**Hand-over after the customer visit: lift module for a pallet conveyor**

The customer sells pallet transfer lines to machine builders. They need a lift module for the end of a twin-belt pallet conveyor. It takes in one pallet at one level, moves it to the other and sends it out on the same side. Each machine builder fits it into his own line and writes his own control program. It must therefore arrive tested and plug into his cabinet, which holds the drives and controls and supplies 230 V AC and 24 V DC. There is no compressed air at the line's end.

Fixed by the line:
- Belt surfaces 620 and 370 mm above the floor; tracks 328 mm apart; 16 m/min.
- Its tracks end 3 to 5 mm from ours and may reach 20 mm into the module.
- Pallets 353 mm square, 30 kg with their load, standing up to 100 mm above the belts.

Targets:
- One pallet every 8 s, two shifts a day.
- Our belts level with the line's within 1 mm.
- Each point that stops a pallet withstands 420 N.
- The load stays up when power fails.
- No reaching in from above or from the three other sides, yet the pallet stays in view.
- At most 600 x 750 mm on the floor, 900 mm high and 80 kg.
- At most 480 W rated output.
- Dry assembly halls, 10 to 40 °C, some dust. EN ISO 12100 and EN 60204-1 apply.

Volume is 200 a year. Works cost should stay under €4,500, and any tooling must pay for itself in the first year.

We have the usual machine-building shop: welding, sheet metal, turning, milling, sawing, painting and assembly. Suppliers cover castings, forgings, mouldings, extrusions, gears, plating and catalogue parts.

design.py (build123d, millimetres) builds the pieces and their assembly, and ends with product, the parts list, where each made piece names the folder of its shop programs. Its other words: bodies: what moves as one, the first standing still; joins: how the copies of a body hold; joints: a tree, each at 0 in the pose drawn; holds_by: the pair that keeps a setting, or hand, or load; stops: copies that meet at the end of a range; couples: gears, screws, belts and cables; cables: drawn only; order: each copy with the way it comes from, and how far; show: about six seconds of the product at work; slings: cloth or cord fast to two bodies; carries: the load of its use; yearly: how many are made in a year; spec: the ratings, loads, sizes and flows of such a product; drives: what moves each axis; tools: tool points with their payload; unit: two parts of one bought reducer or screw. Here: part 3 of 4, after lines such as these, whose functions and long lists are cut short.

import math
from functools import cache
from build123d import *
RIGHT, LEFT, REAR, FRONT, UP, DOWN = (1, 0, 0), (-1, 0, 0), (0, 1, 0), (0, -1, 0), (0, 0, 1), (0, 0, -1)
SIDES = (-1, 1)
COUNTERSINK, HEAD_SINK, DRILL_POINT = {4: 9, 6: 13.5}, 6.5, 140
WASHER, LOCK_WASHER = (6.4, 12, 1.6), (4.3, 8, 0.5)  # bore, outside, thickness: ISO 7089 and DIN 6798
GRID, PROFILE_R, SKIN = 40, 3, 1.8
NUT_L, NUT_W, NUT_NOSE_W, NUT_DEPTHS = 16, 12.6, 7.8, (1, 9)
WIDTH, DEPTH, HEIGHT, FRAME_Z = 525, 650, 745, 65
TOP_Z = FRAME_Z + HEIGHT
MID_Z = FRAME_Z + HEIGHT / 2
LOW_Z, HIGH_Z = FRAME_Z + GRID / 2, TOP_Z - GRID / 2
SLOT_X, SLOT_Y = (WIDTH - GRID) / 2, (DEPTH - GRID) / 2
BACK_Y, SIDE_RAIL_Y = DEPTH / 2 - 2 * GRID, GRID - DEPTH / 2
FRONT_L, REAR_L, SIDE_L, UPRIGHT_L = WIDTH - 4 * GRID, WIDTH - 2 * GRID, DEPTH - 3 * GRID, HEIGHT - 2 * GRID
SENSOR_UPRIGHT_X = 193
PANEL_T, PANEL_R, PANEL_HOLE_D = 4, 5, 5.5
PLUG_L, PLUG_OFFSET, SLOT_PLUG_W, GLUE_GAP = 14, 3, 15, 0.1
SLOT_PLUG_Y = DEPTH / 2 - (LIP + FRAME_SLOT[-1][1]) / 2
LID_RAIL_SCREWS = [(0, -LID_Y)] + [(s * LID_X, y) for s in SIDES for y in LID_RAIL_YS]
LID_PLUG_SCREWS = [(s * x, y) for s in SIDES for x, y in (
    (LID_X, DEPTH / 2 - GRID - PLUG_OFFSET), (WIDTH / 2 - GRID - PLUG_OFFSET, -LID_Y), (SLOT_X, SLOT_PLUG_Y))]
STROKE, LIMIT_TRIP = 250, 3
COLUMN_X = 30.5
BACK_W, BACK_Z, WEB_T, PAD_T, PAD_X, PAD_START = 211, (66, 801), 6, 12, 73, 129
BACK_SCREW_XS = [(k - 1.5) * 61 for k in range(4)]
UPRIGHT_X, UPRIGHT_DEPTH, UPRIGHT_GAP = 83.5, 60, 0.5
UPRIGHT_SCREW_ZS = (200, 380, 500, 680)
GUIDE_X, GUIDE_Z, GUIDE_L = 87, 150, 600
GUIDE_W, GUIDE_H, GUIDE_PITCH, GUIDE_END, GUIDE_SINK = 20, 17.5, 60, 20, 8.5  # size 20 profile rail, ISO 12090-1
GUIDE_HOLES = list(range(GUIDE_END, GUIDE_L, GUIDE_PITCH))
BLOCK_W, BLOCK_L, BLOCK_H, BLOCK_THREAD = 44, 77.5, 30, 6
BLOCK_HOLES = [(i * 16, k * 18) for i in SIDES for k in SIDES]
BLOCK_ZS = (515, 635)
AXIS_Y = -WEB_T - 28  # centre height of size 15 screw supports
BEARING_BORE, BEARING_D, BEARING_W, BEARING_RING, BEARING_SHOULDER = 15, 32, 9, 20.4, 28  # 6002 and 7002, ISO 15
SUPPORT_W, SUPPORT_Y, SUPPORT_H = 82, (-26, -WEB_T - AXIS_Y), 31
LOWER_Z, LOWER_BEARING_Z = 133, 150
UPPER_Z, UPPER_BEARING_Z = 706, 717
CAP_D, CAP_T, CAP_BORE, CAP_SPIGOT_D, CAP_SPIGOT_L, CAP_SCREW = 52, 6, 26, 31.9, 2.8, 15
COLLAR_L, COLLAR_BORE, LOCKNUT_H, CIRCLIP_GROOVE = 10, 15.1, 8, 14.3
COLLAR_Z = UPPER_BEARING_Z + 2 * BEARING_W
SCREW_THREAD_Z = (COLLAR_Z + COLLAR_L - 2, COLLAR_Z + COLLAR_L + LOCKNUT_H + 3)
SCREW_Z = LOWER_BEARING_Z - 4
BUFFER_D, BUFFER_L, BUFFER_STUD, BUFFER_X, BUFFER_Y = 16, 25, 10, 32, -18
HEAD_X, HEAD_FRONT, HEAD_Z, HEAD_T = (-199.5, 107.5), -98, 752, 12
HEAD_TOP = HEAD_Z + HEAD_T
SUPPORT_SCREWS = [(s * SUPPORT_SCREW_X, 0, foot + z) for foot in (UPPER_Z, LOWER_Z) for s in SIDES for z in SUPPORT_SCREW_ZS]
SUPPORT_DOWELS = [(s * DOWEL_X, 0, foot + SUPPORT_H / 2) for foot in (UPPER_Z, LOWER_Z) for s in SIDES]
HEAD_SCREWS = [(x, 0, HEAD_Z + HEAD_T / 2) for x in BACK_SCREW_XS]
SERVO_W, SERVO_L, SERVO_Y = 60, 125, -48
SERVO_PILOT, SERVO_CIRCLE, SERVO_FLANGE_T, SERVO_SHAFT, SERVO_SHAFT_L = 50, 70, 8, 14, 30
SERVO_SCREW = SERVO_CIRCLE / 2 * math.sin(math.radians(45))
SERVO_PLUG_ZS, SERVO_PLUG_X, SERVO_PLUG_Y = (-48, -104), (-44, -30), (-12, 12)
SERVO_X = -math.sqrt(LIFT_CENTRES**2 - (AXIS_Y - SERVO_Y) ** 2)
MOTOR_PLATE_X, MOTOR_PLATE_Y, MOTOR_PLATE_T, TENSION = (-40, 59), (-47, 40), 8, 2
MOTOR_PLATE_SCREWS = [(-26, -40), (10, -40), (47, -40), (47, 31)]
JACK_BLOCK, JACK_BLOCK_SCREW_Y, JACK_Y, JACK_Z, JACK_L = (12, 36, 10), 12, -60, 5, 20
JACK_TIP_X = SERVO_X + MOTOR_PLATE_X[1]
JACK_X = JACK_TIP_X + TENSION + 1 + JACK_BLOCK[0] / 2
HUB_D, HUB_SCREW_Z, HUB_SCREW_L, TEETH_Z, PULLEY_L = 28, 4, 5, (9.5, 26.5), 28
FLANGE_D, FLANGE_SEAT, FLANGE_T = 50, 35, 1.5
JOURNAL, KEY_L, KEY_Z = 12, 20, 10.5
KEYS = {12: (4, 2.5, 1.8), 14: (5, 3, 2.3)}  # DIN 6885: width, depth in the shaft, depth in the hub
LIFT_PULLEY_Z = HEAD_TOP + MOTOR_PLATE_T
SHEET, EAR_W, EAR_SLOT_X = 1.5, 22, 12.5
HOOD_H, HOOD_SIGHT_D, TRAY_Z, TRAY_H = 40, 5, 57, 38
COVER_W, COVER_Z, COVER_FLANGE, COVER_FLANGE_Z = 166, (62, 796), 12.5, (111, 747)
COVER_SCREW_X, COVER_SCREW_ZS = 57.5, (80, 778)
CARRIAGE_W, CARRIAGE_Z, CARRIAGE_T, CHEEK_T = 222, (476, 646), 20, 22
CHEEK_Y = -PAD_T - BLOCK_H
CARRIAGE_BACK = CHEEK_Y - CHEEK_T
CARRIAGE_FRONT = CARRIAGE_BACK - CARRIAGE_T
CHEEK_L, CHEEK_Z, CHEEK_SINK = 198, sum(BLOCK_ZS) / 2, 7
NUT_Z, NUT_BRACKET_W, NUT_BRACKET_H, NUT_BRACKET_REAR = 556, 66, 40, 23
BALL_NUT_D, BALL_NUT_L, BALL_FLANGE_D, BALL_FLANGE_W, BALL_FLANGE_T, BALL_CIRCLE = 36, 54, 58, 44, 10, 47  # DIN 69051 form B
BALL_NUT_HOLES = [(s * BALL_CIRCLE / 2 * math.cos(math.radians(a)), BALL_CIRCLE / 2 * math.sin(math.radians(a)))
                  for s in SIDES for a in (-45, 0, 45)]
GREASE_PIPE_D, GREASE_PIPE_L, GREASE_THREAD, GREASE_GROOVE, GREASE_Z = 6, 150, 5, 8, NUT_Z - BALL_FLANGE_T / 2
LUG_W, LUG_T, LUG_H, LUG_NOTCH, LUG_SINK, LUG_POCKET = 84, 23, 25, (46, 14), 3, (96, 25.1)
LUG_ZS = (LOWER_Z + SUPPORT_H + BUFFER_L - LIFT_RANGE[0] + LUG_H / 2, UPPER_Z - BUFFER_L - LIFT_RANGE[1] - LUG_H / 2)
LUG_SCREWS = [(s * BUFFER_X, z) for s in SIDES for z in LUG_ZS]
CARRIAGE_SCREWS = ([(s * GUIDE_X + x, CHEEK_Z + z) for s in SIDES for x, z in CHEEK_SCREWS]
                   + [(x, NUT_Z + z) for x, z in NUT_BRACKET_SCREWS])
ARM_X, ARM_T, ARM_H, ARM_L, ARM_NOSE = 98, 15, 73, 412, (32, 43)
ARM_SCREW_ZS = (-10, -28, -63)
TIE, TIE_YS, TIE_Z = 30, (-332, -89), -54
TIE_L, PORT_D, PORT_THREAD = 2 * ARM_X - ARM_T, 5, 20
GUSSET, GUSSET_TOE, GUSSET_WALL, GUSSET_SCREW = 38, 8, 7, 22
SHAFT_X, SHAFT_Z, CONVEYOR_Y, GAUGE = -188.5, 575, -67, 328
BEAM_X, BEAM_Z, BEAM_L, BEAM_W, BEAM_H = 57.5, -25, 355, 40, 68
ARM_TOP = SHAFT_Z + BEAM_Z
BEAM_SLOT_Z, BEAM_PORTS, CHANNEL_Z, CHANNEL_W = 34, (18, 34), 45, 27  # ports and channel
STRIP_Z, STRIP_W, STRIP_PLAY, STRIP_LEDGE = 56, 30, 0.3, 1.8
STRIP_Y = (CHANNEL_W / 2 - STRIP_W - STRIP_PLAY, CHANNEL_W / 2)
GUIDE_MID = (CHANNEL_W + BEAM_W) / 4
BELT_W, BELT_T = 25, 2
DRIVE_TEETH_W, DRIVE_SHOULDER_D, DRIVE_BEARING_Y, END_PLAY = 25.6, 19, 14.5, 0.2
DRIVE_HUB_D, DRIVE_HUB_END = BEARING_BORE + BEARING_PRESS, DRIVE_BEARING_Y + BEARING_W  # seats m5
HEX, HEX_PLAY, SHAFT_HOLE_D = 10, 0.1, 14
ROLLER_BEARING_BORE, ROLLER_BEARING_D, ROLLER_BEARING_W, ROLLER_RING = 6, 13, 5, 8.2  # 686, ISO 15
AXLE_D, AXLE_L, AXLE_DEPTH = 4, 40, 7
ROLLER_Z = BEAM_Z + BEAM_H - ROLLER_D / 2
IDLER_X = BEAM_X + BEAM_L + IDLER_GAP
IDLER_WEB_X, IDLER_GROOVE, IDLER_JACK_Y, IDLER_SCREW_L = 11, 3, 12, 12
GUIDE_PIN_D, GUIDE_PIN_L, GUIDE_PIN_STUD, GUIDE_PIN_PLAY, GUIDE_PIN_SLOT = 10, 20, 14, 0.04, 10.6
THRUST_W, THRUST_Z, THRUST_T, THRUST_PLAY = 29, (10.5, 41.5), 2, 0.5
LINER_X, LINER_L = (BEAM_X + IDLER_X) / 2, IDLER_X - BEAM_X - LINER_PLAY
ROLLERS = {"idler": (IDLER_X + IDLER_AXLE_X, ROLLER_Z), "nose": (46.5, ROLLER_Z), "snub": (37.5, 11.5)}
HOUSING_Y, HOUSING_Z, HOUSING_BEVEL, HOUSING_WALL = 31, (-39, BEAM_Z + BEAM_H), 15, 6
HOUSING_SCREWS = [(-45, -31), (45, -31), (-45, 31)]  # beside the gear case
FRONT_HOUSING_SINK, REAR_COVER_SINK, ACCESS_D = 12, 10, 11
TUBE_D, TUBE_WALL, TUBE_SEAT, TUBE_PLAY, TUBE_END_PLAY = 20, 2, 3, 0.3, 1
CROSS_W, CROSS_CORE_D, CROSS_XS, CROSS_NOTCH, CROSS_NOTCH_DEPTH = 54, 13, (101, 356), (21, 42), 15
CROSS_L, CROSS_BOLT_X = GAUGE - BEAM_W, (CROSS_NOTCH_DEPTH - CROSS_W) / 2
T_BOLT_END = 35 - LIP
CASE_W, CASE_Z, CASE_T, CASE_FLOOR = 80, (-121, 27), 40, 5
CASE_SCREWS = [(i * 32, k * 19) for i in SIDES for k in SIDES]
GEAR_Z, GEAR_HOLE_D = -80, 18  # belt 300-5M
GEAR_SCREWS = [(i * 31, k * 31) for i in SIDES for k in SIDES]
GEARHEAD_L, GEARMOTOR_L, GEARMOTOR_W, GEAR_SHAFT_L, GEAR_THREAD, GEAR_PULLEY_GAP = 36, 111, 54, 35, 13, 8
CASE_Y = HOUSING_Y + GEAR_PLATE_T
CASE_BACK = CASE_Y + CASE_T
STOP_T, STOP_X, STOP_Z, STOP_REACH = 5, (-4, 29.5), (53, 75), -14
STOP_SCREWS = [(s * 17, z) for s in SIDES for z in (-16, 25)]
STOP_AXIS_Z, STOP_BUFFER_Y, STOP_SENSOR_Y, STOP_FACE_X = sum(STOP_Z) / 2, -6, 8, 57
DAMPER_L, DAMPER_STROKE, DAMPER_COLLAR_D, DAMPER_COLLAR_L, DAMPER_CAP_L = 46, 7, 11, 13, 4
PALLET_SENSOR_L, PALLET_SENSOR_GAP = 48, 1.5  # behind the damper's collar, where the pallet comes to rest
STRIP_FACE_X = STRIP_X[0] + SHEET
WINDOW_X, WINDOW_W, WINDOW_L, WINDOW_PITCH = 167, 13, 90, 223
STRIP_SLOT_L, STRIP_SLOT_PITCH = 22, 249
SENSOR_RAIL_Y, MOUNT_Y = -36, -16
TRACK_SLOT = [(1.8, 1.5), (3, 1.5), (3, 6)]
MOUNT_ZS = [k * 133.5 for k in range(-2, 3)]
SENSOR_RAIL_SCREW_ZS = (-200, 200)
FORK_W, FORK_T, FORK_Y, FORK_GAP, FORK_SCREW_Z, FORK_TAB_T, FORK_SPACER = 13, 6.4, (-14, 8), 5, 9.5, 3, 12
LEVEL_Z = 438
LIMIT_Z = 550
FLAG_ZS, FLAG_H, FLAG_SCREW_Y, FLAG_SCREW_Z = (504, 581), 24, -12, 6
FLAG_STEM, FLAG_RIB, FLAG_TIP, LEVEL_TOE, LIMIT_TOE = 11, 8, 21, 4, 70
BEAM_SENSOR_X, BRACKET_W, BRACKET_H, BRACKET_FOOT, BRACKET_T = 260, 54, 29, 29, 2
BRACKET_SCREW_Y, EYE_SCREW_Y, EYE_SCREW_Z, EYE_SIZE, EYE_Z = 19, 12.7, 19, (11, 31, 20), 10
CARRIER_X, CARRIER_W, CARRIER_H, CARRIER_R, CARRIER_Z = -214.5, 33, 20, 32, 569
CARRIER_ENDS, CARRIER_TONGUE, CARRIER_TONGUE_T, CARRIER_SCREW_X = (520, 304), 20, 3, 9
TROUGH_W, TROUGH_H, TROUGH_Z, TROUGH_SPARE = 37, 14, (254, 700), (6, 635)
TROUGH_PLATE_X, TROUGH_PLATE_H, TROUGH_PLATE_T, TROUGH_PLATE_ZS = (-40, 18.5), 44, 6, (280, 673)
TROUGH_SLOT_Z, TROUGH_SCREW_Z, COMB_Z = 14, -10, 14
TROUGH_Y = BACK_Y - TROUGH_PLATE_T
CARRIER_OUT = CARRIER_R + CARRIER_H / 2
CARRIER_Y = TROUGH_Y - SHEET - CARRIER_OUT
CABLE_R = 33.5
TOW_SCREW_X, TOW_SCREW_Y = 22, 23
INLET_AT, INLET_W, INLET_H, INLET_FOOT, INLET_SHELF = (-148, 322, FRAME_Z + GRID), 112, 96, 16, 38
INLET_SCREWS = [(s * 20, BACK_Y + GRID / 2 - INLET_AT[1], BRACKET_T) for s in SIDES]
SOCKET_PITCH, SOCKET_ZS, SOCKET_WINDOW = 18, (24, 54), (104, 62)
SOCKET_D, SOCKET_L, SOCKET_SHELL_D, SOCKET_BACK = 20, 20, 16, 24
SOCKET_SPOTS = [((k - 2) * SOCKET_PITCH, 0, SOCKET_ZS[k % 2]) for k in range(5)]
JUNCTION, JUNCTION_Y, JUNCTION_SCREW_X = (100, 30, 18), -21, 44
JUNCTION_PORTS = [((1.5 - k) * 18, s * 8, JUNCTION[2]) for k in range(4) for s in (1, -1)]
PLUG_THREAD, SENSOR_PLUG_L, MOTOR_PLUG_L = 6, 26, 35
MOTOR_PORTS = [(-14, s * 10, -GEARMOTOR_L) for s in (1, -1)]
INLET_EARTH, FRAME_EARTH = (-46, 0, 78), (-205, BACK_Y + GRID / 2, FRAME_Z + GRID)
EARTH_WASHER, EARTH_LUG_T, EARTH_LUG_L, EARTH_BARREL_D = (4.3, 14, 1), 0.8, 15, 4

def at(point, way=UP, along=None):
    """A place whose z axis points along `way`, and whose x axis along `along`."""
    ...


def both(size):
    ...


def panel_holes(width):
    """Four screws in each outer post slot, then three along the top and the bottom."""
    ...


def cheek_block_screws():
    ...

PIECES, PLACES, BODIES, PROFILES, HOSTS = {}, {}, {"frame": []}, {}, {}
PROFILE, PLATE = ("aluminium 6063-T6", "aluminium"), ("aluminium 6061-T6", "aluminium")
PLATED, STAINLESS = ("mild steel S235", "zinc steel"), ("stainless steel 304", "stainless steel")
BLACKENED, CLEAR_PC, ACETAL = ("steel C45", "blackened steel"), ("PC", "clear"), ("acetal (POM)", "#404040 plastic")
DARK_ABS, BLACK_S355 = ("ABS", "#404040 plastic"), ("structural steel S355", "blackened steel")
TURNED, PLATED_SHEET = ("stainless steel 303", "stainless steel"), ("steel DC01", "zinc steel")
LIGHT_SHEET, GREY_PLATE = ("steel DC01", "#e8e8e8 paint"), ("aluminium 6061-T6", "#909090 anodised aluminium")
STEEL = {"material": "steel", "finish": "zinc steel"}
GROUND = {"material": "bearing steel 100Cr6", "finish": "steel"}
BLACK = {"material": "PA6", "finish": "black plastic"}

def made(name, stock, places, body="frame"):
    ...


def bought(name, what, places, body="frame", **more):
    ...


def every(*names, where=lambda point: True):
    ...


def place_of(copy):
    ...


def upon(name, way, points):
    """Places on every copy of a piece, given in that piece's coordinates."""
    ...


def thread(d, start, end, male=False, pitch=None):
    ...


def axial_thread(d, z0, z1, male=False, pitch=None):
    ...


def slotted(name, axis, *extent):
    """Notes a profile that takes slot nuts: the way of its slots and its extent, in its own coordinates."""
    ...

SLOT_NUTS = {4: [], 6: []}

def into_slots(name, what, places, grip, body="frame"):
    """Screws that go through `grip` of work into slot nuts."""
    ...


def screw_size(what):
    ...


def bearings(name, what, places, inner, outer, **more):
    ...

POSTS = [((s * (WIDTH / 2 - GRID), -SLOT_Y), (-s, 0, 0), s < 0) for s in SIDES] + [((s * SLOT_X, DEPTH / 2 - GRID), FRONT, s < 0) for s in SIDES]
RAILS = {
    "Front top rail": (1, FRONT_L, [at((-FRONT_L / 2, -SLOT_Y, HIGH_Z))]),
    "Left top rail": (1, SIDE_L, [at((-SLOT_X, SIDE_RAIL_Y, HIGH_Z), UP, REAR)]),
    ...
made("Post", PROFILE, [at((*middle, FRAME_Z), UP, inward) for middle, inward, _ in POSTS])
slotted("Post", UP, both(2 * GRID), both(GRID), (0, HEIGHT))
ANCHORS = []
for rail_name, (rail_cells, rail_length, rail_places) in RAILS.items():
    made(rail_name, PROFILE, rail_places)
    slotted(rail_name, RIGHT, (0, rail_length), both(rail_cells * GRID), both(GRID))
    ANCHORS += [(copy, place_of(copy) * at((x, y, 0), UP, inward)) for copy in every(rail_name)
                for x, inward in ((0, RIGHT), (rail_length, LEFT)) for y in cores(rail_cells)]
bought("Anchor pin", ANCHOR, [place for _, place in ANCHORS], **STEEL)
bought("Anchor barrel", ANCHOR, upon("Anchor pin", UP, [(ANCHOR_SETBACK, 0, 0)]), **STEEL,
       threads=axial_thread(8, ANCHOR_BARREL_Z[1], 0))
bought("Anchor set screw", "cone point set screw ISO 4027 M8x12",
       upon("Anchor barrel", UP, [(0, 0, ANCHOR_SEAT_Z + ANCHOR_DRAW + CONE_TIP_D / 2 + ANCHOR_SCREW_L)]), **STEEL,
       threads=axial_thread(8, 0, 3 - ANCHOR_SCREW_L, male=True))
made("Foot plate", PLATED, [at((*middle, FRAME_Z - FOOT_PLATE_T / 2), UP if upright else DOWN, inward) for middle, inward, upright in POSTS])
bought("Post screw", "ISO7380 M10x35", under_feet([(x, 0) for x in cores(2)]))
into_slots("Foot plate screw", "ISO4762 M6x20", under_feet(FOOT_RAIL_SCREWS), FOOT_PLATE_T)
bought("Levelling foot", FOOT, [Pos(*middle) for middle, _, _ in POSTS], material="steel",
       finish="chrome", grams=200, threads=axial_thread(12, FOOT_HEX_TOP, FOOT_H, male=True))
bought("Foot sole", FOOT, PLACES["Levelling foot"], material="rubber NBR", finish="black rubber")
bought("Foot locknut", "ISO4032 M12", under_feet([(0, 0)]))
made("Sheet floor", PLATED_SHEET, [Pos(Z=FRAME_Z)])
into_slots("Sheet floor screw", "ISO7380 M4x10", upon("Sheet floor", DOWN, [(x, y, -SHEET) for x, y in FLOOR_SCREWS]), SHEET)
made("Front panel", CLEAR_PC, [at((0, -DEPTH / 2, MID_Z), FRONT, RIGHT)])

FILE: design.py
made("Rear panel", CLEAR_PC, [at((0, DEPTH / 2, MID_Z), REAR, LEFT)])
made("Left panel", CLEAR_PC, [at((-WIDTH / 2, 0, MID_Z), LEFT, FRONT)])
made("Top panel", CLEAR_PC, [Pos(Z=TOP_Z)])
into_slots("Panel screw", "ISO7380 M4x12", [
    place for name, width in (("Front panel", WIDTH), ("Rear panel", WIDTH), ("Left panel", DEPTH))
    for place in upon(name, UP, [(*hole, PANEL_T) for hole in panel_holes(width)])], PANEL_T)
PIECES["Panel screw"]["finish"] = "blackened steel"
bought("Top panel screw", "TAPPING 3.5x9.5", upon("Top panel", UP, [(*hole, PANEL_T) for hole in LID_RAIL_SCREWS]), finish="blackened steel")
bought("Plug screw", "TAPPING 3.5x16", upon("Top panel", UP, [(*hole, PANEL_T) for hole in LID_PLUG_SCREWS]), finish="blackened steel")
made("Post plug", DARK_ABS, [at((*middle, TOP_Z - (0 if upright else PLUG_L)), UP if upright else DOWN, inward) for middle, inward, upright in POSTS])
made("Slot plug", DARK_ABS, [Pos(s * SLOT_X, SLOT_PLUG_Y, TOP_Z) for s in SIDES])

# Column
COLUMN = Pos(COLUMN_X, BACK_Y)
AXIS = COLUMN * Pos(Y=AXIS_Y)
SERVO = COLUMN * Pos(SERVO_X, SERVO_Y, HEAD_TOP)
made("Back plate", PLATE, [COLUMN * Pos(Z=BACK_Z[0])])
into_slots("Back plate screw", "ISO10642 M6x16", [COLUMN * at((x, -WEB_T, z), FRONT) for x in BACK_SCREW_XS for z in (LOW_Z, HIGH_Z)], WEB_T)
made("Column upright", PROFILE, [COLUMN * Pos(s * UPRIGHT_X, 0, FRAME_Z + GRID) for s in SIDES])
slotted("Column upright", UP, both(GRID), (0, UPRIGHT_DEPTH), (0, UPRIGHT_L))
into_slots("Upright screw", "ISO4762 M6x16", [COLUMN * at((s * UPRIGHT_X, HEAD_SINK - PAD_T, z), FRONT)
                                              for s in SIDES for z in UPRIGHT_SCREW_ZS], PAD_T - HEAD_SINK)
GUIDE = "profile rail guide size 20, HGR20 x 600 with HGH20CA blocks"
bought("Guide rail", GUIDE, [COLUMN * Pos(s * GUIDE_X, -PAD_T, GUIDE_Z) for s in SIDES], material=GROUND["material"],
       finish="blackened steel", grams=1325)
bought("Rail screw", "ISO4762 M5x20", upon("Guide rail", FRONT, [(0, GUIDE_SINK - GUIDE_H, z) for z in GUIDE_HOLES]), finish="blackened steel")
made("Head plate", GREY_PLATE, [COLUMN * Pos(Z=HEAD_Z)])
bought("Head plate screw", "ISO10642 M6x16", [COLUMN * at(point, REAR) for point in HEAD_SCREWS])
made("Upper bearing housing", BLACKENED, [AXIS * Pos(Z=UPPER_Z)])
made("Lower bearing housing", BLACKENED, [AXIS * Pos(Z=LOWER_Z)])
bought("Bearing housing screw", "ISO4762 M6x16", [COLUMN * at(point, REAR) for point in SUPPORT_SCREWS])
bought("Bearing housing dowel", "ISO2338 6x14", [COLUMN * at(point, FRONT) for point in SUPPORT_DOWELS])
bearings("Thrust bearing", "angular contact ball bearing 7002, 15 x 32 x 9, sealed, matched pair",
         [AXIS * Pos(Z=UPPER_BEARING_Z + k * BEARING_W) for k in range(2)], "ball screw", "frame", **GROUND)
bearings("Steady bearing", "BEARING 6002", [AXIS * Pos(Z=LOWER_BEARING_Z)], "ball screw", "frame")
made("Bearing cap", BLACKENED, [AXIS * Pos(Z=COLLAR_Z)])
bought("Bearing cap screw", "ISO4762 M4x12",
       upon("Bearing cap", UP, [(i * CAP_SCREW, k * CAP_SCREW, CAP_SPIGOT_L + CAP_T) for i in SIDES for k in SIDES]))
made("Bearing collar", BLACKENED, [AXIS * Pos(Z=COLLAR_Z)], "ball screw")
bought("Bearing locknut", "precision locknut M15 x 1", [AXIS * Pos(Z=COLLAR_Z + COLLAR_L)], "ball screw", **STEEL,
       threads=axial_thread(BEARING_BORE, 0, LOCKNUT_H, pitch=1))
bought("Circlip", "circlip DIN 471 15 x 1", [AXIS * Pos(Z=LOWER_BEARING_Z - 1)], "ball screw", material="spring steel",
       finish="blackened steel", flexible=True)
BALL_SCREW = "rolled ball screw 20 x 10 lead, C7, with flanged nut and machined ends"
bought("Ball screw", BALL_SCREW, [AXIS * Pos(Z=SCREW_Z)], "ball screw", **GROUND, grams=1400,
       threads=axial_thread(BEARING_BORE, *(z - SCREW_Z for z in SCREW_THREAD_Z), male=True, pitch=1))

GREASE_PORT = Vector(0, -BALL_FLANGE_W / 2, GREASE_Z - NUT_Z)
bought("Ball nut", BALL_SCREW, [AXIS * Pos(Z=NUT_Z)], "carriage", **GROUND, grams=350,
       threads=[thread(6, GREASE_PORT, GREASE_PORT + (0, GREASE_THREAD + 2, 0))])
bought("Grease pipe", "grease extension 6 x 150 with swivel elbow M6 and nipple DIN 71412", upon("Ball nut", UP, [GREASE_PORT]), "carriage",
       **STEEL, threads=[thread(6, (0, 0, 0), (0, GREASE_THREAD, 0), male=True)])
bought("Lift buffer", "polyurethane buffer 16 x 25 with M6 stud",
       [AXIS * at((s * BUFFER_X, BUFFER_Y, z), way) for z, way in ((LOWER_Z + SUPPORT_H, UP), (UPPER_Z, DOWN)) for s in SIDES],
       material="TPU", finish="#c8a040 plastic", grams=10, threads=axial_thread(6, 0, -BUFFER_STUD, male=True))

# Lift drive
SERVO_UNIT = "AC servo motor 230 V 400 W, 1.27 N m, 3000 rpm, 60 flange, with thermal protector, 24 V brake 1.3 N m and 17-bit absolute encoder"
made("Motor plate", PLATE, [SERVO])
bought("Motor plate washer", "ISO7089 M6", upon("Motor plate", UP, [(*p, MOTOR_PLATE_T) for p in MOTOR_PLATE_SCREWS]))
bought("Motor plate screw", "ISO4762 M6x20", upon("Motor plate washer", UP, [(0, 0, WASHER[2])]))
made("Tension block", PLATE, [COLUMN * Pos(JACK_X, JACK_Y, HEAD_TOP)])
bought("Tension block screw", "ISO4762 M5x20", upon("Tension block", UP, [(0, s * JACK_BLOCK_SCREW_Y, JACK_BLOCK[2]) for s in SIDES]))
bought("Tension screw", "ISO4762 M5x20", upon("Tension block", RIGHT, [(JACK_TIP_X + JACK_L - JACK_X, 0, JACK_Z)]))
bought("Servo motor", SERVO_UNIT, [SERVO], material="aluminium", finish="#383838 paint", grams=1520)
bought("Servo shaft", SERVO_UNIT, [SERVO], "servo rotor", material="steel", finish="steel", grams=80)
bought("Servo screw", "ISO4762 M5x16",
       upon("Servo motor", DOWN, [(i * SERVO_SCREW, k * SERVO_SCREW, -SERVO_FLANGE_T) for i in SIDES for k in SIDES]))
made("Servo pulley", PLATE, [SERVO * Pos(Z=MOTOR_PLATE_T)], "servo rotor")
bought("Servo key", "parallel key DIN 6885 A 5 x 5 x 20", upon("Servo pulley", UP, [(0, 0, KEY_Z)]), "servo rotor", **STEEL)
bought("Lift belt", "toothed belt HTD 450-5M-15, 5 mm pitch", [AXIS * Pos(Z=LIFT_PULLEY_Z + sum(TEETH_Z) / 2)],
       material="rubber CR", finish="black rubber", grams=27)

# Column sheets
made("Hood", LIGHT_SHEET, [COLUMN * Pos(Z=HEAD_TOP + HOOD_H)])
made("Foot tray", LIGHT_SHEET, [COLUMN * Pos(Z=TRAY_Z)])
into_slots("Ear screw", "ISO7380 M6x10", [COLUMN * at((x + s * EAR_SLOT_X, -SHEET, z), FRONT)
                                          for xs, z in ((HEAD_X, HIGH_Z), (both(2 * HEAD_X[1]), LOW_Z)) for s, x in zip(SIDES, xs)], SHEET)
made("Column cover", ("steel DC01", "#6a6a6a paint"), [COLUMN * Pos(0, HEAD_FRONT, COVER_Z[0])])
bought("Cover screw", "ISO7380 M4x8", [COLUMN * at((s * COVER_SCREW_X, HEAD_FRONT - SHEET, z), FRONT) for z in COVER_SCREW_ZS for s in SIDES])
bought("Clinch nut", "CLINCH M4", upon("Cover screw", DOWN, [(0, 0, -2 * SHEET)]))

# Carriage
CARRIAGE = COLUMN * Pos(Y=CARRIAGE_BACK)
ARMS = COLUMN * Pos(0, CARRIAGE_FRONT, ARM_TOP)
# The grease nipples of a rail's two blocks point away from each other
bought("Guide block", GUIDE, [COLUMN * at((s * GUIDE_X, -PAD_T, z), (0, 0, k), (k, 0, 0)) for s in SIDES for k, z in zip(SIDES, BLOCK_ZS)],
       "carriage", **GROUND, grams=300,
       threads=[thread(5, (x, -BLOCK_H, z), (x, BLOCK_THREAD - BLOCK_H, z)) for x, z in BLOCK_HOLES])
made("Side cheek", PLATE, [COLUMN * Pos(s * GUIDE_X, CHEEK_Y, CHEEK_Z) for s in SIDES], "carriage")
bought("Cheek screw", "ISO4762 M5x20", upon("Side cheek", FRONT, [(x, y + CHEEK_SINK, z) for x, y, z in cheek_block_screws()]), "carriage")
made("Nut bracket", PLATE, [AXIS * Pos(Z=NUT_Z)], "carriage")
bought("Nut flange screw", "ISO4762 M6x20", upon("Ball nut", DOWN, [(*p, -BALL_FLANGE_T) for p in BALL_NUT_HOLES]), "carriage")
made("Carriage plate", PLATE, [CARRIAGE * Pos(Z=CARRIAGE_Z[0])], "carriage")
bought("Carriage screw", "ISO4762 M6x25", [CARRIAGE * at((x, HEAD_SINK - CARRIAGE_T, z), FRONT) for x, z in CARRIAGE_SCREWS], "carriage")
made("Stop lug", PLATE, [CARRIAGE * Pos(0, -LUG_SINK, z) for z in LUG_ZS], "carriage")
bought("Lug screw", "ISO4762 M6x25", [CARRIAGE * at((x, HEAD_SINK - CARRIAGE_T, z), FRONT) for x, z in LUG_SCREWS], "carriage")
made("Left arm", GREY_PLATE, [ARMS * Pos(X=-ARM_X)], "carriage")
made("Right arm", GREY_PLATE, [ARMS * Pos(X=ARM_X)], "carriage")
bought("Arm screw", "ISO4762 M6x25", [ARMS * at((s * ARM_X, CARRIAGE_T - HEAD_SINK, z), REAR) for s in SIDES for z in ARM_SCREW_ZS], "carriage")
made("Arm tie", PROFILE, [ARMS * Pos(0, y, TIE_Z) for y in TIE_YS], "carriage")
bought("Tie screw", "ISO4762 M6x25", [ARMS * at((s * (ARM_X + ARM_T / 2 - HEAD_SINK), y, TIE_Z), (s, 0, 0))
                                      for s in SIDES for y in TIE_YS], "carriage")
made("Level flag", STAINLESS, [CARRIAGE * Pos(CARRIAGE_W / 2, 0, FLAG_ZS[0])], "carriage")
made("Limit flag", STAINLESS, [CARRIAGE * Pos(CARRIAGE_W / 2, 0, FLAG_ZS[1])], "carriage")
bought("Flag screw", "ISO7380 M4x8", [place for name in ("Level flag", "Limit flag") for place in
                                      upon(name, RIGHT, [(SHEET, FLAG_SCREW_Y, s * FLAG_SCREW_Z) for s in SIDES])], "carriage")

# Conveyor: each list has the front strand's copies first
STRANDS = {s: Pos(SHAFT_X, CONVEYOR_Y + s * GAUGE / 2, SHAFT_Z) for s in SIDES}
STRAND_NAMES = {-1: "Front", 1: "Rear"}


def on_strands(points, outward=1):
    """Places on both strands; y counts toward each one's outer side, and so does the axis."""
    return [STRANDS[s] * at((x, s * y, z), (0, s * outward, 0)) for s in SIDES for x, y, z in points]


made("Belt beam", PROFILE, [STRANDS[s] * at((BEAM_X + BEAM_L / 2, 0, BEAM_Z), UP, (s, 0, 0)) for s in SIDES], "carriage")
slotted("Belt beam", RIGHT, both(BEAM_L), both(BEAM_W), (0, BEAM_H))
made("Wear strip", ("HDPE", "#d8d8d8 plastic"), [STRANDS[s] * Pos(LINER_X, s * sum(STRIP_Y) / 2, BEAM_Z + (STRIP_Z + BEAM_H) / 2)
                                                 for s in SIDES], "carriage")
made("Side guide", ("HDPE", "#b8b8b8 plastic"), [STRANDS[s] * Pos(LINER_X, s * GUIDE_MID, BEAM_Z + BEAM_H) for s in SIDES], "carriage")
made("Corner bracket", PLATE, [at((COLUMN_X + i * TIE_L / 2, CONVEYOR_Y + s * GAUGE / 2, ARM_TOP), UP, (-i, 0, 0))
                               for s in SIDES for i in SIDES], "carriage")
bought("Corner bracket screw", "ISO4762 M6x20", upon("Corner bracket", RIGHT, [(GUSSET_WALL, 0, -GUSSET_SCREW)]), "carriage")
into_slots("Beam screw", "ISO4762 M6x16", upon("Corner bracket", DOWN, [(GUSSET_SCREW, 0, -GUSSET_WALL)]), GUSSET_WALL, "carriage")
made("Cross member", PROFILE, [Pos(SHAFT_X + x, CONVEYOR_Y, ARM_TOP + BEAM_SLOT_Z) for x in CROSS_XS], "carriage")
bought("T-bolt", "T-bolt M6 x 35 for slot 8", on_strands([(x + CROSS_BOLT_X, -BEAM_W / 2, BEAM_Z + BEAM_SLOT_Z) for x in CROSS_XS], -1),
       "carriage", **STEEL, threads=axial_thread(6, 0, T_BOLT_END, male=True))
bought("Flange nut", "flange nut DIN 6923 M6", upon("T-bolt", UP, [(0, 0, CROSS_NOTCH[0])]), "carriage", **STEEL, threads=axial_thread(6, 0, 6))
for strand, title in STRAND_NAMES.items():
    made(f"{title} drive housing", PLATE, [STRANDS[strand]], "carriage")
    made(f"{title} housing cover", PLATE, [STRANDS[strand]], "carriage")
    made(f"{title} idler housing", GREY_PLATE, [STRANDS[strand] * Pos(IDLER_X, 0, BEAM_Z)], "carriage")
    made(f"{title} stop bracket", BLACK_S355, [STRANDS[strand]], "carriage")
bought("Housing screw", "ISO7380 M6x20", [STRANDS[s] * at((BEAM_X - HOUSING_WALL, 0, BEAM_Z + z), LEFT)
                                          for s in SIDES for z in BEAM_PORTS], "carriage")
bought("Front cover screw", "ISO4762 M5x40",
       upon("Front drive housing", REAR, [(x, HOUSING_Y - FRONT_HOUSING_SINK, z) for x, z in HOUSING_SCREWS]), "carriage")
bought("Rear cover screw", "ISO4762 M5x16",
       upon("Rear housing cover", REAR, [(x, HOUSING_Y - REAR_COVER_SINK, z) for x, z in HOUSING_SCREWS]), "carriage")
# Belt tensioners
made("Thrust plate", STAINLESS, [STRANDS[s] * Pos(BEAM_X + BEAM_L, 0, BEAM_Z) for s in SIDES], "carriage")
bought("Guide pin", "locating pin 10 x 20 with M6 stud and hexagon socket", upon("Thrust plate", RIGHT, [(THRUST_T, 0, z) for z in BEAM_PORTS]),
       "carriage", material="steel", finish="steel", threads=axial_thread(6, 0, -GUIDE_PIN_STUD, male=True))
bought("Idler jack screw", "ISO4026 M4x12",
       upon("Thrust plate", RIGHT, [(THRUST_T + IDLER_SCREW_L, s * IDLER_JACK_Y, BEAM_SLOT_Z) for s in SIDES]), "carriage", finish="blackened steel")
bought("Idler lock screw", "ISO4026 M4x12",
       [STRANDS[s] * at((ROLLERS["idler"][0], (GUIDE_PIN_D - GUIDE_PIN_PLAY) / 2 + IDLER_SCREW_L, BEAM_Z + BEAM_PORTS[0]), REAR) for s in SIDES],
       "carriage", finish="blackened steel")
bought("Idler axle screw", "ISO10642 M4x40", [STRANDS[s] * at((ROLLERS["idler"][0], BEAM_W / 2, ROLLER_Z), REAR) for s in SIDES], "carriage")
made("Drive pulley", PLATE, on_strands([(0, 0, 0)]), "cross shaft")
bearings("Pulley bearing", "BEARING 6002", on_strands([(0, -DRIVE_HUB_END, 0), (0, DRIVE_BEARING_Y, 0)]), "cross shaft", "carriage")
made("Cross shaft", BLACKENED, [at((SHAFT_X, CONVEYOR_Y, SHAFT_Z), REAR)], "cross shaft")
made("Tube flange", PLATE, [STRANDS[1] * at((0, -HOUSING_Y, 0), FRONT)], "carriage")
made("Guard tube", (PROFILE[0], "#686868 anodised aluminium"), [STRANDS[-1] * at((0, CASE_BACK - TUBE_SEAT + TUBE_END_PLAY / 2, 0), REAR)], "carriage")
ROLLER_BODIES = [f"{STRAND_NAMES[s].lower()} {name} roller" for s in SIDES for name in ROLLERS]
made("Roller", TURNED, on_strands([(x, 0, z) for x, z in ROLLERS.values()]), ROLLER_BODIES)
bearings("Roller bearing", "BEARING 686", upon("Roller", UP, [(0, 0, -BELT_W / 2), (0, 0, BELT_W / 2 - ROLLER_BEARING_W)]),
         "carriage", [body for body in ROLLER_BODIES for _ in SIDES])
made("Roller sleeve", TURNED, PLACES["Roller"], "carriage")
bought("Roller pin", "ISO2338 4x40", on_strands([(x, -AXLE_L / 2, z) for x, z in (ROLLERS["nose"], ROLLERS["snub"])]), "carriage")
bought("Conveyor belt", "endless toothed belt T5-1000 x 25, antistatic polyurethane with polyamide fabric on teeth and back (PAZ, PAR), "
       "high-flex steel cords for rollers from 18",
       [STRANDS[s] * at((0, 0, 0), FRONT) for s in SIDES], "carriage", material="TPU", finish="#484848 plastic", grams=55)

# Belt drive
GEAR_UNIT = "brushless DC gear motor 24 V 60 W, 20:1, 4.6 N m at 100 rpm, with Hall encoder"
GEARMOTOR = STRANDS[-1] * at((0, CASE_BACK, GEAR_Z), FRONT, UP)
made("Slotted plate", PLATE, [STRANDS[-1] * Pos(Y=HOUSING_Y)], "carriage")
made("Gear case", PLATE, [STRANDS[-1] * Pos(Y=CASE_Y)], "carriage")
bought("Gear case screw", "ISO4762 M5x50", upon("Gear case", REAR, [(x, CASE_T - HEAD_SINK, z) for x, z in CASE_SCREWS]), "carriage")
bought("Gearmotor", GEAR_UNIT, [GEARMOTOR], "carriage", material="aluminium", finish="#404048 paint", grams=1500,
       threads=[thread(5, (*p, 0), (*p, -GEAR_THREAD)) for p in GEAR_SCREWS]
       + [thread(12, (x, y, z), (x, y, z + PLUG_THREAD + 2), pitch=1) for x, y, z in MOTOR_PORTS])
# The gearmotor's two ports are coded like their plugs, so neither plug fits the other port
MOTOR_PLUGS = {"Gearmotor plug": "T-coded, 4-pole, 63 V 12 A", "Hall plug": "A-coded, 5-pole, shielded"}
for (plug_name, rating), port in zip(MOTOR_PLUGS.items(), MOTOR_PORTS):
    bought(plug_name, f"keyed moulded plug M12, {rating}", upon("Gearmotor", DOWN, [port]), "carriage", **BLACK,
           threads=axial_thread(12, 0, -PLUG_THREAD, male=True, pitch=1))
bought("Gearmotor shaft", GEAR_UNIT, [GEARMOTOR], "gearmotor output", material="steel", finish="steel", grams=55)
bought("Gearmotor screw", "ISO4762 M5x16", upon("Gearmotor", UP, [(*p, CASE_FLOOR) for p in GEAR_SCREWS]), "carriage")
KEYED = ["ball screw", "gearmotor output"]
made("Flanged pulley", PLATE, [AXIS * Pos(Z=LIFT_PULLEY_Z), GEARMOTOR * Pos(Z=GEAR_PULLEY_GAP)], KEYED)
made("Pulley flange", PLATE, upon("Flanged pulley", UP, [(0, 0, TEETH_Z[0] - FLANGE_T), (0, 0, TEETH_Z[1])]), [b for b in KEYED for _ in SIDES])
bought("Pulley key", "parallel key DIN 6885 A 4 x 4 x 20", upon("Flanged pulley", UP, [(0, 0, KEY_Z)]), KEYED, **STEEL)
made("Shaft pulley", PLATE, [GEARMOTOR * Pos(-GEAR_Z, 0, GEAR_PULLEY_GAP)], "cross shaft")


def hub_screws(name, tip):
    return upon(name, RIGHT, [(tip + HUB_SCREW_L, 0, HUB_SCREW_Z)])


def key_top(shaft):
    return shaft / 2 - KEYS[shaft][1] + KEYS[shaft][0]


bought("Hub set screw", "ISO4026 M4x5", hub_screws("Flanged pulley", key_top(JOURNAL)) + hub_screws("Servo pulley", key_top(SERVO_SHAFT))
       + hub_screws("Shaft pulley", HEX / 2), [*KEYED, "servo rotor", "cross shaft"])
bought("Gear belt", "toothed belt HTD 300-5M-15, 5 mm pitch", [STRANDS[-1] * at((0, CASE_BACK - GEAR_PULLEY_GAP - sum(TEETH_Z) / 2, 0), FRONT)],
       "carriage", material="rubber CR", finish="black rubber", grams=18)

# Pallet stops
DAMPER = "adjustable hydraulic shock absorber M8 x 1, stroke 7, 3.5 J, with stop collar and return spring"
PLUNGER_BODIES = [f"{title.lower()} damper" for title in STRAND_NAMES.values()]
bought("Stop bracket screw", "ISO7380 M5x16", on_strands([(x, HOUSING_Y + STOP_T, z) for x, z in STOP_SCREWS]), "carriage", finish="blackened steel")
bought("Pallet buffer", DAMPER, [STRANDS[s] * at((STOP_FACE_X, s * STOP_BUFFER_Y, STOP_AXIS_Z), RIGHT) for s in SIDES], "carriage",
       material="steel", finish="blackened steel", threads=axial_thread(8, -DAMPER_COLLAR_L, -DAMPER_L, male=True, pitch=1))
bought("Pallet buffer plunger", DAMPER, PLACES["Pallet buffer"], PLUNGER_BODIES, material="steel", finish="blackened steel")
bought("Pallet sensor", "inductive proximity sensor M8, quasi-flush, range 4, 24 V PNP, 10 mA",
       [STRANDS[s] * at((STOP_FACE_X - PALLET_SENSOR_GAP, s * STOP_SENSOR_Y, STOP_AXIS_Z), RIGHT) for s in SIDES], "carriage",
       material="steel", finish="blackened steel", grams=12, threads=axial_thread(8, -5, -38, male=True, pitch=1))
bought("Stop locknut", "ISO4035 M8x1", upon("Pallet buffer", UP, [(0, 0, STOP_X[1] - STOP_FACE_X)])
       + upon("Pallet sensor", DOWN, [(0, 0, STOP_X[1] - STOP_T - STOP_FACE_X + PALLET_SENSOR_GAP)]), "carriage", finish="blackened steel")

# Sensors on the frame
TRACK_AT = Pos(STRIP_FACE_X, BACK_Y + SENSOR_RAIL_Y)
FORK = "slotted optical sensor 24 V PNP, 15 mA, gap 5"
made("Sensor strip", ("steel DC01", "#404040 paint"), [Pos(STRIP_FACE_X, BACK_Y, MID_Z)])
into_slots("Strip screw", "ISO7380 M4x10",
           upon("Sensor strip", FRONT, [(SENSOR_UPRIGHT_X - STRIP_FACE_X, -SHEET, k * STRIP_SLOT_PITCH) for k in (-1, 0, 1)]), SHEET)
made("Sensor track", PROFILE, [TRACK_AT * Pos(Z=MID_Z)])
bought("Track screw", "ISO7380 M3x6", upon("Sensor strip", RIGHT, [(0, MOUNT_Y, z) for z in SENSOR_RAIL_SCREW_ZS]), finish="blackened steel")
bought("Tie mount", "cable tie mount for M3", upon("Sensor strip", UP, [(0, MOUNT_Y, z) for z in MOUNT_ZS]), **BLACK)
bought("Tie mount screw", "ISO7380 M3x8", upon("Tie mount", RIGHT, [(3, 0, 0)]), finish="blackened steel")
bought("Level sensor", FORK, [TRACK_AT * Pos(Z=z) for z in (LEVEL_Z, LEVEL_Z - STROKE)], material="PC", finish="#8c0068 plastic", grams=4)
LIMIT_ZS = (LIMIT_Z + LIMIT_TOE / 2 + LIMIT_TRIP, LIMIT_Z - STROKE - LIMIT_TOE / 2 - LIMIT_TRIP)
made("Sensor spacer", ACETAL, [TRACK_AT * Pos(Z=z) for z in LIMIT_ZS])
bought("Limit sensor", FORK + ", normally closed", upon("Sensor spacer", UP, [(FORK_SPACER, 0, 0)]), material="PC", finish="black plastic", grams=4)
FORK_SCREWS = [(FORK_TAB_T, 0, s * FORK_SCREW_Z) for s in SIDES]
bought("Level sensor screw", "ISO7380 M3x8", upon("Level sensor", RIGHT, FORK_SCREWS), finish="blackened steel")
bought("Limit sensor screw", "ISO7380 M3x20", upon("Limit sensor", RIGHT, FORK_SCREWS), finish="blackened steel")
bought("Square nut", "square nut DIN 562 M3", [place for name in ("Level sensor", "Sensor spacer") for place in
                                               upon(name, LEFT, [(-TRACK_SLOT[0][1], 0, z) for _, _, z in FORK_SCREWS])],
       **STEEL, threads=axial_thread(3, 0, 1.8))
made("Light beam bracket", ("steel DC01", "#888888 paint"), [at((BEAM_SENSOR_X, CONVEYOR_Y, FRAME_Z + GRID)),
                                                             at((BEAM_SENSOR_X, CONVEYOR_Y, TOP_Z - GRID), DOWN)])
into_slots("Light beam bracket screw", "ISO7380 M4x10",
           upon("Light beam bracket", UP, [(SLOT_X - BEAM_SENSOR_X, s * BRACKET_SCREW_Y, BRACKET_T) for s in SIDES]), BRACKET_T)
bought("Light beam sensor", "through-beam photoelectric sensor 24 V, 20 mA, sender and receiver",
       upon("Light beam bracket", UP, [(-BRACKET_T, 0, EYE_Z)]), material="PC", finish="#606060 plastic", grams=15,
       threads=[thread(3, *((x, s * EYE_SCREW_Y, EYE_SCREW_Z - EYE_Z) for x in (0, -EYE_SIZE[0]))) for s in SIDES])
bought("Light beam sensor screw", "ISO7380 M3x10", upon("Light beam bracket", RIGHT, [(0, s * EYE_SCREW_Y, EYE_SCREW_Z) for s in SIDES]))

# Cable carrier
made("Trough plate", PLATED, [Pos(CARRIER_X, TROUGH_Y, z) for z in TROUGH_PLATE_ZS])
into_slots("Trough plate screw", "ISO7380 M4x12",
           upon("Trough plate", FRONT, [(-SLOT_X - CARRIER_X, 0, s * TROUGH_SLOT_Z) for s in SIDES]), TROUGH_PLATE_T)
made("Carrier trough", STAINLESS, [Pos(CARRIER_X, TROUGH_Y, TROUGH_Z[0])])
bought("Trough screw", "ISO7380 M4x6", upon("Trough plate", FRONT, [(s * CARRIER_SCREW_X, -SHEET, TROUGH_SCREW_Z) for s in SIDES]))
bought("Cable carrier", "one-piece cable carrier band 33 x 20 with film hinges, pitch 16, bend radius 32, with strain relief on both end tongues",
       [Pos(CARRIER_X, CARRIER_Y, CARRIER_Z)], material="TPE", finish="#484848 plastic", grams=110)
# The comb at the trough's head is spare: no lead of this module passes it
bought("Cable comb", "strain relief comb, 33 wide", [Pos(CARRIER_X, TROUGH_Y - SHEET, TROUGH_PLATE_ZS[1] + COMB_Z)], **BLACK)
bought("Carrier end screw", "ISO7380 M4x10",
       upon("Trough plate", FRONT, [(s * CARRIER_SCREW_X, -SHEET - CARRIER_TONGUE_T, COMB_Z) for s in SIDES]), finish="blackened steel")
made("Carrier bracket", PLATED_SHEET, [STRANDS[1] * Pos(Z=HOUSING_Z[0])], "carriage")
bought("Carrier bracket lock washer", "serrated lock washer DIN 6798 A 4.3",
       upon("Carrier bracket", DOWN, [(s * TOW_SCREW_X, TOW_SCREW_Y, -BRACKET_T) for s in SIDES]), "carriage", **STEEL)
bought("Carrier bracket screw", "ISO7380 M4x10", upon("Carrier bracket lock washer", UP, [(0, 0, LOCK_WASHER[2])]), "carriage")
bought("Tow screw", "ISO7380 M4x12", upon("Cable carrier", FRONT, [
    (s * CARRIER_SCREW_X, -CARRIER_OUT - BRACKET_T, CARRIER_ENDS[0] - CARRIER_TONGUE / 2 - CARRIER_Z) for s in SIDES]), "carriage")
bought("Tow nut", "ISO10511 M4", upon("Tow screw", DOWN, [(0, 0, -BRACKET_T - CARRIER_TONGUE_T)]), "carriage")

# Sockets and sensor hub
made("Socket bracket", PLATED_SHEET, [Pos(*INLET_AT)])
into_slots("Socket bracket screw", "ISO7380 M4x10", upon("Socket bracket", UP, INLET_SCREWS), BRACKET_T)
SOCKETS = {"Belt motor socket": "4-pole inlet 24 V 15 A", "Power socket": "8-pole power inlet 230 V 15 A, shielded",
           "Hall socket": "5-pole, shielded", "Signal socket": "12-pole inlet 24 V 2 A", "Encoder socket": "9-pole, shielded"}
for (socket_name, rating), spot in zip(SOCKETS.items(), SOCKET_SPOTS):
    bought(socket_name, f"keyed circular panel socket M20 with cable grip, {rating}", upon("Socket bracket", REAR, [spot]),
           material="zinc", finish="nickel", grams=40, threads=axial_thread(SOCKET_D, -BRACKET_T, SOCKET_L, male=True, pitch=1.5))
bought("Socket locknut", "locknut M20 x 1.5", upon("Socket bracket", REAR, SOCKET_SPOTS), material="brass C360", finish="nickel",
       threads=axial_thread(SOCKET_D, 0, 4, pitch=1.5))
bought("Sensor hub", "passive distributor 24 V 2 A with 8 M8 sockets and trunk lead", upon("Socket bracket", UP, [(0, JUNCTION_Y, INLET_H)]),
       **BLACK, grams=90, threads=[thread(8, (x, y, z), (x, y, z - PLUG_THREAD - 2), pitch=1) for x, y, z in JUNCTION_PORTS])
bought("Sensor hub screw", "ISO4762 M4x25", upon("Sensor hub", UP, [(s * JUNCTION_SCREW_X, 0, JUNCTION[2]) for s in SIDES]))
bought("Shelf clinch nut", "CLINCH M4", upon("Sensor hub", DOWN, [(s * JUNCTION_SCREW_X, 0, -BRACKET_T) for s in SIDES]))
bought("Sensor plug", "keyed moulded plug M8, 3-pole", upon("Sensor hub", UP, JUNCTION_PORTS), **BLACK,
       threads=axial_thread(8, 0, -PLUG_THREAD, male=True, pitch=1))
# Earth: from the power socket to a stud on the bracket, and on to the frame. The washers bite through plating and anodising
bought("Earth stud", "ISO7380 M4x12", upon("Socket bracket", REAR, [INLET_EARTH]))
bought("Earth washer", "toothed contact washer 4.3 x 14", [*upon("Earth stud", DOWN, [(0, 0, -BRACKET_T)]), at(FRAME_EARTH, UP, REAR)], **STEEL)

STUD_LUG, FRAME_LUG = upon("Earth washer", UP, [(0, 0, EARTH_WASHER[2])])
bought("Earth lug", "crimp ring terminal M4 for 2.5 mm2", [STUD_LUG, FRAME_LUG, STUD_LUG * Location((0, 0, EARTH_LUG_T), -90)],
       material="copper", finish="nickel")
bought("Earth nut", "ISO10511 M4", [STUD_LUG * Pos(Z=2 * EARTH_LUG_T)])
into_slots("Frame earth screw", "ISO7380 M4x10", [FRAME_LUG * Pos(Z=EARTH_LUG_T)], EARTH_WASHER[2] + EARTH_LUG_T)

for nut_size, nuts in SLOT_NUTS.items():
    bought(f"Slot nut M{nut_size}", f"T-slot nut M{nut_size} for slot 8, with spring ball", [place for place, _, _ in nuts],
           [body for _, _, body in nuts], **STEEL, threads=axial_thread(nut_size, *(-z for z in NUT_DEPTHS)))
    HOSTS.update(zip(every(f"Slot nut M{nut_size}"), (host for _, host, _ in nuts)))


# ---------------------------------------------------------------- wiring


def cable(d, colour, frame, carriage=()):
    """A cable through corner points, first those on the carriage; corners outside the carrier are rounded to four diameters."""
    points = [("carriage", Vector(p)) for p in carriage] + [("frame", Vector(p)) for p in frame]
    ways = [(b - a).normalized() for (_, a), (_, b) in zip(points, points[1:])]
    through = [[*points[0], ways[0]]]
    for (body, corner), before, after in zip(points[1:], ways, ways[1:]):
        in_carrier = abs(corner.Z - CARRIER_Z - CABLE_R) < 1e-6
        back = CABLE_R - 0.5 if in_carrier else 4 * d * math.tan(math.radians(before.get_angle(after) / 2))
        through += [[body, corner - before * back, before]] + ([[body, corner + after * back, after]] if back > 0.1 else [])
    through.append([*points[-1], ways[-1]])
    return {"d": d, "finish": colour, "through": [[body, list(p), list(way)] for body, p, way in through]}


def cables():
    def ends(name, z):
        return [tuple((place * Pos(Z=z)).position) for place in PLACES[name]]

    dark, earth = "#303030 plastic", "#90b030 plastic"
    belt_motor, power, hall, signal, encoder = (ends(name, -SOCKET_BACK)[0] for name in SOCKETS)
    plugs = ends("Sensor plug", SENSOR_PLUG_L)
    front, rear, top = CARRIER_Y - CABLE_R, CARRIER_Y + CABLE_R, CARRIER_Z + CABLE_R
    bay_x, bay_y, below = COLUMN_X - UPRIGHT_X - GRID / 2 - 12, BACK_Y + 10, TROUGH_Z[0] - 20

    def to_socket(socket, y):
        return [(socket[0], y, socket[2] + 55), (socket[0], y, socket[2]), socket]

    def over_plug(k):
        return (*plugs[k][:2], plugs[k][2] + 15 + 5 * k)

    def through_carrier(d, x, start, end):
        dip, entry = start[-1][2], front + 6
        return cable(d, dark, [(x, rear, CARRIER_ENDS[1] - CARRIER_TONGUE), (x, rear, below), *end],
                     [*start, (x, entry - 40, dip), (x, entry, dip), (x, front, top), (x, rear, top)])

    def behind_column(start, k):
        x, y, z = start[-1][0], BACK_Y + UPRIGHT_DEPTH + 2.5 + 3 * k, over_plug(k)[2]
        return cable(3, dark, [*start, (x, y, start[-1][2]), (x, y, z), (bay_x, y, z), over_plug(k), plugs[k]])

    # The servo's two leads hang on opposite sides of the bay
    upper, lower = ((SERVO * Pos(sum(SERVO_PLUG_X) / 2, SERVO_PLUG_Y[1], z)).position for z in SERVO_PLUG_ZS)
    leads = [cable(10, "#e07020 plastic", [upper, (power[0], bay_y, upper.Z), *to_socket(power, bay_y)]),
             cable(6.5, "#30803c plastic", [lower, lower + (0, 22, 0), (bay_x, bay_y, lower.Z - 40), (bay_x, bay_y, below),
                                            *to_socket(encoder, bay_y)])]
    for name, d, lane, socket in zip(MOTOR_PLUGS, (6.5, 5), (1, 9), (belt_motor, hall)):
        x, y, z = ends(name, MOTOR_PLUG_L)[0]
        leads.append(through_carrier(d, CARRIER_X + lane, [(x, y, z), (x, y + 30, z)], to_socket(socket, rear)))
    for k, (x, y, z), lane in zip((6, 7), ends("Pallet sensor", -PALLET_SENSOR_L), (-6, -10)):
        edge, dip, rise = SHAFT_X - BEAM_X + 2 + lane, SHAFT_Z + GEAR_Z - 14, (CARRIER_X + lane + 12, plugs[k][1])
        leads.append(through_carrier(3, CARRIER_X + lane, [(x, y, z), (edge, y, z), (edge, y, dip)],
                                     [(rise[0], bay_y, below), (*rise, below), (*rise, over_plug(k)[2]), over_plug(k), plugs[k]]))
    for k, copy in enumerate(every("Level sensor", "Limit sensor")):
        x, y, z = (place_of(copy) * Pos(FORK_W - 2.5, FORK_Y[1], 0)).position
        lane, window = WINDOW_X + 3 * (k - 1.5), MID_Z + WINDOW_PITCH * round((z - MID_Z) / WINDOW_PITCH)
        if abs(z - window) < WINDOW_L / 2:
            leads.append(behind_column([(x, y, z), (x, y + 5, z), (lane, BACK_Y - 6, z)], k))
        else:
            leads.append(behind_column([(x, y, z), (x, y + 13, z), (lane, y + 13, window)], k))
    # The light beam's leads pass the sensor strip's ends, where their plugs go through
    for k, s, place in zip((4, 5), (1, -1), PLACES["Light beam sensor"]):
        x, y, z = (place * Pos(-EYE_SIZE[0] / 2, s * EYE_SIZE[1] / 2, 4)).position
        lying, in_slot = z - s * (EYE_Z + 2), z - s * (EYE_Z + 10)
        leads.append(behind_column([(x, y, z), (x, y + 20, z), (SLOT_X, y + 50, lying), (SLOT_X, y + 75, in_slot),
                                    (SLOT_X, BACK_Y - 75, in_slot), (SLOT_X, BACK_Y - 50, lying), (WINDOW_X, BACK_Y - 15, lying)], k))
    trunk = (place_of("Sensor hub-1") * Pos(SOCKET_PITCH, -JUNCTION[1] / 2, JUNCTION[2] / 2)).position
    leads.append(cable(6, dark, [trunk, (trunk.X, bay_y, trunk.Z), (trunk.X, bay_y, signal[2]), signal]))
    first, rail, second = (place.position for place in upon("Earth lug", UP, [(EARTH_LUG_L, 0, (EARTH_BARREL_D + EARTH_LUG_T) / 2)]))
    leads.append(cable(3, earth, [first, (power[0], first.Y, first.Z), Vector(power) + (0, 6, SOCKET_SHELL_D / 2)]))
    leads.append(cable(3, earth, [second, second - (0, 0, 10), rail + (0, 14, 25), rail + (0, 14, 0), rail]))
    return leads


# ---------------------------------------------------------------- order of assembly


def put(copies, way=None, travel=60):
    step = {"put": [copies] if isinstance(copies, str) else copies}
    return {**step, "from": [round(v, 6) for v in way], "travel": travel} if way else step


def led_in(copies, *moves):
    return {**put(copies), "path": [list(move) for move in moves]}


def laid_on(copy):
    return {**put(copy), "in_place": "wound"}


def group(name, *steps):
    return {"group": name, "steps": list(steps)}


def screwed(copies, travel=None):
    """Steps that bring screws, nuts or pins in along their own axes, one step for each direction."""
    ways = {}
    for copy in copies:
        ways.setdefault(tuple(round(v, 6) + 0.0 for v in Plane(place_of(copy)).z_dir), []).append(copy)
    length = travel or max(screw_size(PIECES[copy.rpartition("-")[0]]["bought"])[1] for copy in copies) + 15
    return [put(some, way, length) for way, some in ways.items()]


def top_and_bottom(name):
    return [step for s in SIDES for step in screwed(every(name, where=lambda point: s * (point.Z - MID_Z) > 0))]


def nuts_into(host, way=None):
    nuts = [copy for copy, its_host in HOSTS.items() if its_host == host]
    axis, extent = PROFILES[host]
    return [put(nuts, way or axis, max(high - low for low, high in extent))] if nuts else []


def rail_group(rail):
    # The set screws are only started here, and are tightened once the frame stands square
    numbers = [k for k, (copy, _) in enumerate(ANCHORS, 1) if copy == rail]
    pins, axis = [f"Anchor pin-{k}" for k in numbers], Vector(PROFILES[rail][0])
    return group(rail.lower(), put(rail), *nuts_into(rail), *screwed([f"Anchor barrel-{k}" for k in numbers], GRID),
                 put(pins[:len(pins) // 2], tuple(-axis), GRID), put(pins[len(pins) // 2:], tuple(axis), GRID),
                 *screwed([f"Anchor set screw-{k}" for k in numbers]))


def rings(name, k):
    return [f"{name} inner ring-{k}", f"{name} outer ring-{k}"]


def frame_steps():
    return [
        *(rail_group(rail) for rail in every(*RAILS)),
        put("@rear rail-1"), put("@sensor upright-1", RIGHT), put("@rear rail-2", LEFT),
        put("@side bottom rail-1", LEFT), put("@side bottom rail-2", RIGHT), put("@front bottom rail-1", FRONT),
        put(every("Post"), UP, HEIGHT + GRID), *(step for post in every("Post") for step in nuts_into(post)),
        put("@front top rail-1", UP), put("@left top rail-1", UP), put("@right top rail-1", UP),
        put(every("Foot plate"), DOWN), *screwed(every("Post screw", "Foot plate screw")),
        *(group(f"foot {k}", put([f"Levelling foot-{k}", f"Foot sole-{k}"]), put(f"Foot locknut-{k}", UP)) for k in range(1, 5)),
        *(put(f"@foot {k}", DOWN) for k in range(1, 5)),
    ]


def pulley_group(k):
    axis = Plane(place_of(f"Flanged pulley-{k}")).z_dir
    return group(f"flanged pulley {k}", put(f"Flanged pulley-{k}"), put(f"Pulley flange-{2 * k - 1}", tuple(-axis), 20),
                 put(f"Pulley flange-{2 * k}", tuple(axis), 20))


def column_steps():
    return [
        group("ball screw", put(["Ball screw-1", "Ball nut-1"]), put("Grease pipe-1", FRONT, 20), put("Nut bracket-1", UP, 270),
              put("Upper bearing housing-1", UP, 110), put(rings("Thrust bearing", 1), UP, 100), put(rings("Thrust bearing", 2), UP, 100),
              put("Bearing cap-1", UP, 80), *screwed(every("Bearing cap screw")), put("Bearing collar-1", UP, 80),
              put("Bearing locknut-1", UP, 70), put(rings("Steady bearing", 1), DOWN), put("Circlip-1", DOWN, 20),
              put("Lower bearing housing-1", DOWN), *screwed(every("Lift buffer"), 20), put(every("Bearing housing dowel"), REAR, 20)),
        *(group(f"upright {k}", put(f"Column upright-{k}"), *nuts_into(f"Column upright-{k}")) for k in (1, 2)),
        group("column", put("Back plate-1"), put("@ball screw", FRONT), *screwed(every("Bearing housing screw")),
              put("Head plate-1", UP), *screwed(every("Head plate screw")),
              put("Tension block-1", UP), *screwed(every("Tension block screw")), *screwed(every("Tension screw")),
              put("@upright 1", REAR), put("@upright 2", REAR), *screwed(every("Upright screw")),
              put("Guide rail-1", LEFT), put("Guide rail-2", RIGHT, 100), *screwed(every("Rail screw")), put(every("Guide block"), DOWN, 630),
              put("Side cheek-1", FRONT), put("Side cheek-2", RIGHT, 100), *screwed(every("Cheek screw"))),
        led_in("@column", (0, -80, 0), (0, 0, TOP_Z)), *top_and_bottom("Back plate screw"),
        put("Motor plate-1", UP), put(every("Motor plate washer"), UP), *screwed(every("Motor plate screw")),
        led_in(["Servo motor-1", "Servo shaft-1"], (0, 0, -60), (0, -100, 0), (0, 0, 250)), *screwed(every("Servo screw")),
        pulley_group(1), led_in(["Servo key-1", "Pulley key-1"], (8, 0, 0), (0, 0, 50)),
        put("Servo pulley-1", UP), put("@flanged pulley 1", UP), led_in(["Hub set screw-1", "Hub set screw-3"], (22, 0, 0), (0, 0, 50)),
        laid_on("Lift belt-1"),
        group("carriage", put("Carriage plate-1"), put(every("Stop lug"), REAR), *screwed(every("Lug screw")),
              put(["Left arm-1", "Right arm-1"], FRONT), *screwed(every("Arm screw")), put(every("Arm tie"), DOWN),
              *screwed(every("Tie screw")), put(every("Corner bracket"), UP), *screwed(every("Corner bracket screw"))),
        put("@carriage", FRONT, 560), *screwed(every("Carriage screw")),
        # The nut's flange is tightened last, with the carriage near the fixed bearing
        led_in(every("Nut flange screw"), (0, 0, -110), (0, -DEPTH, 0)),
        group("tray", put("Foot tray-1"), put(["Clinch nut-1", "Clinch nut-2"], REAR, 20)),
        group("hood", put("Hood-1"), put(["Clinch nut-3", "Clinch nut-4"], REAR, 20)),
        led_in("@tray", (0, -110, 0), (0, 0, 60), (400, 0, 0)), put("@hood", UP), *top_and_bottom("Ear screw"),
        led_in("Column cover-1", (0, -20, 0), (0, 0, TOP_Z)), *screwed(every("Cover screw")),
    ]


def roller_group(k):
    axis = Plane(place_of(f"Roller-{k}")).z_dir
    return group(f"roller {k}", put(f"Roller-{k}"), put(rings("Roller bearing", 2 * k - 1), tuple(-axis), 20),
                 put(f"Roller sleeve-{k}", tuple(axis), 30), put(rings("Roller bearing", 2 * k), tuple(axis), 20))
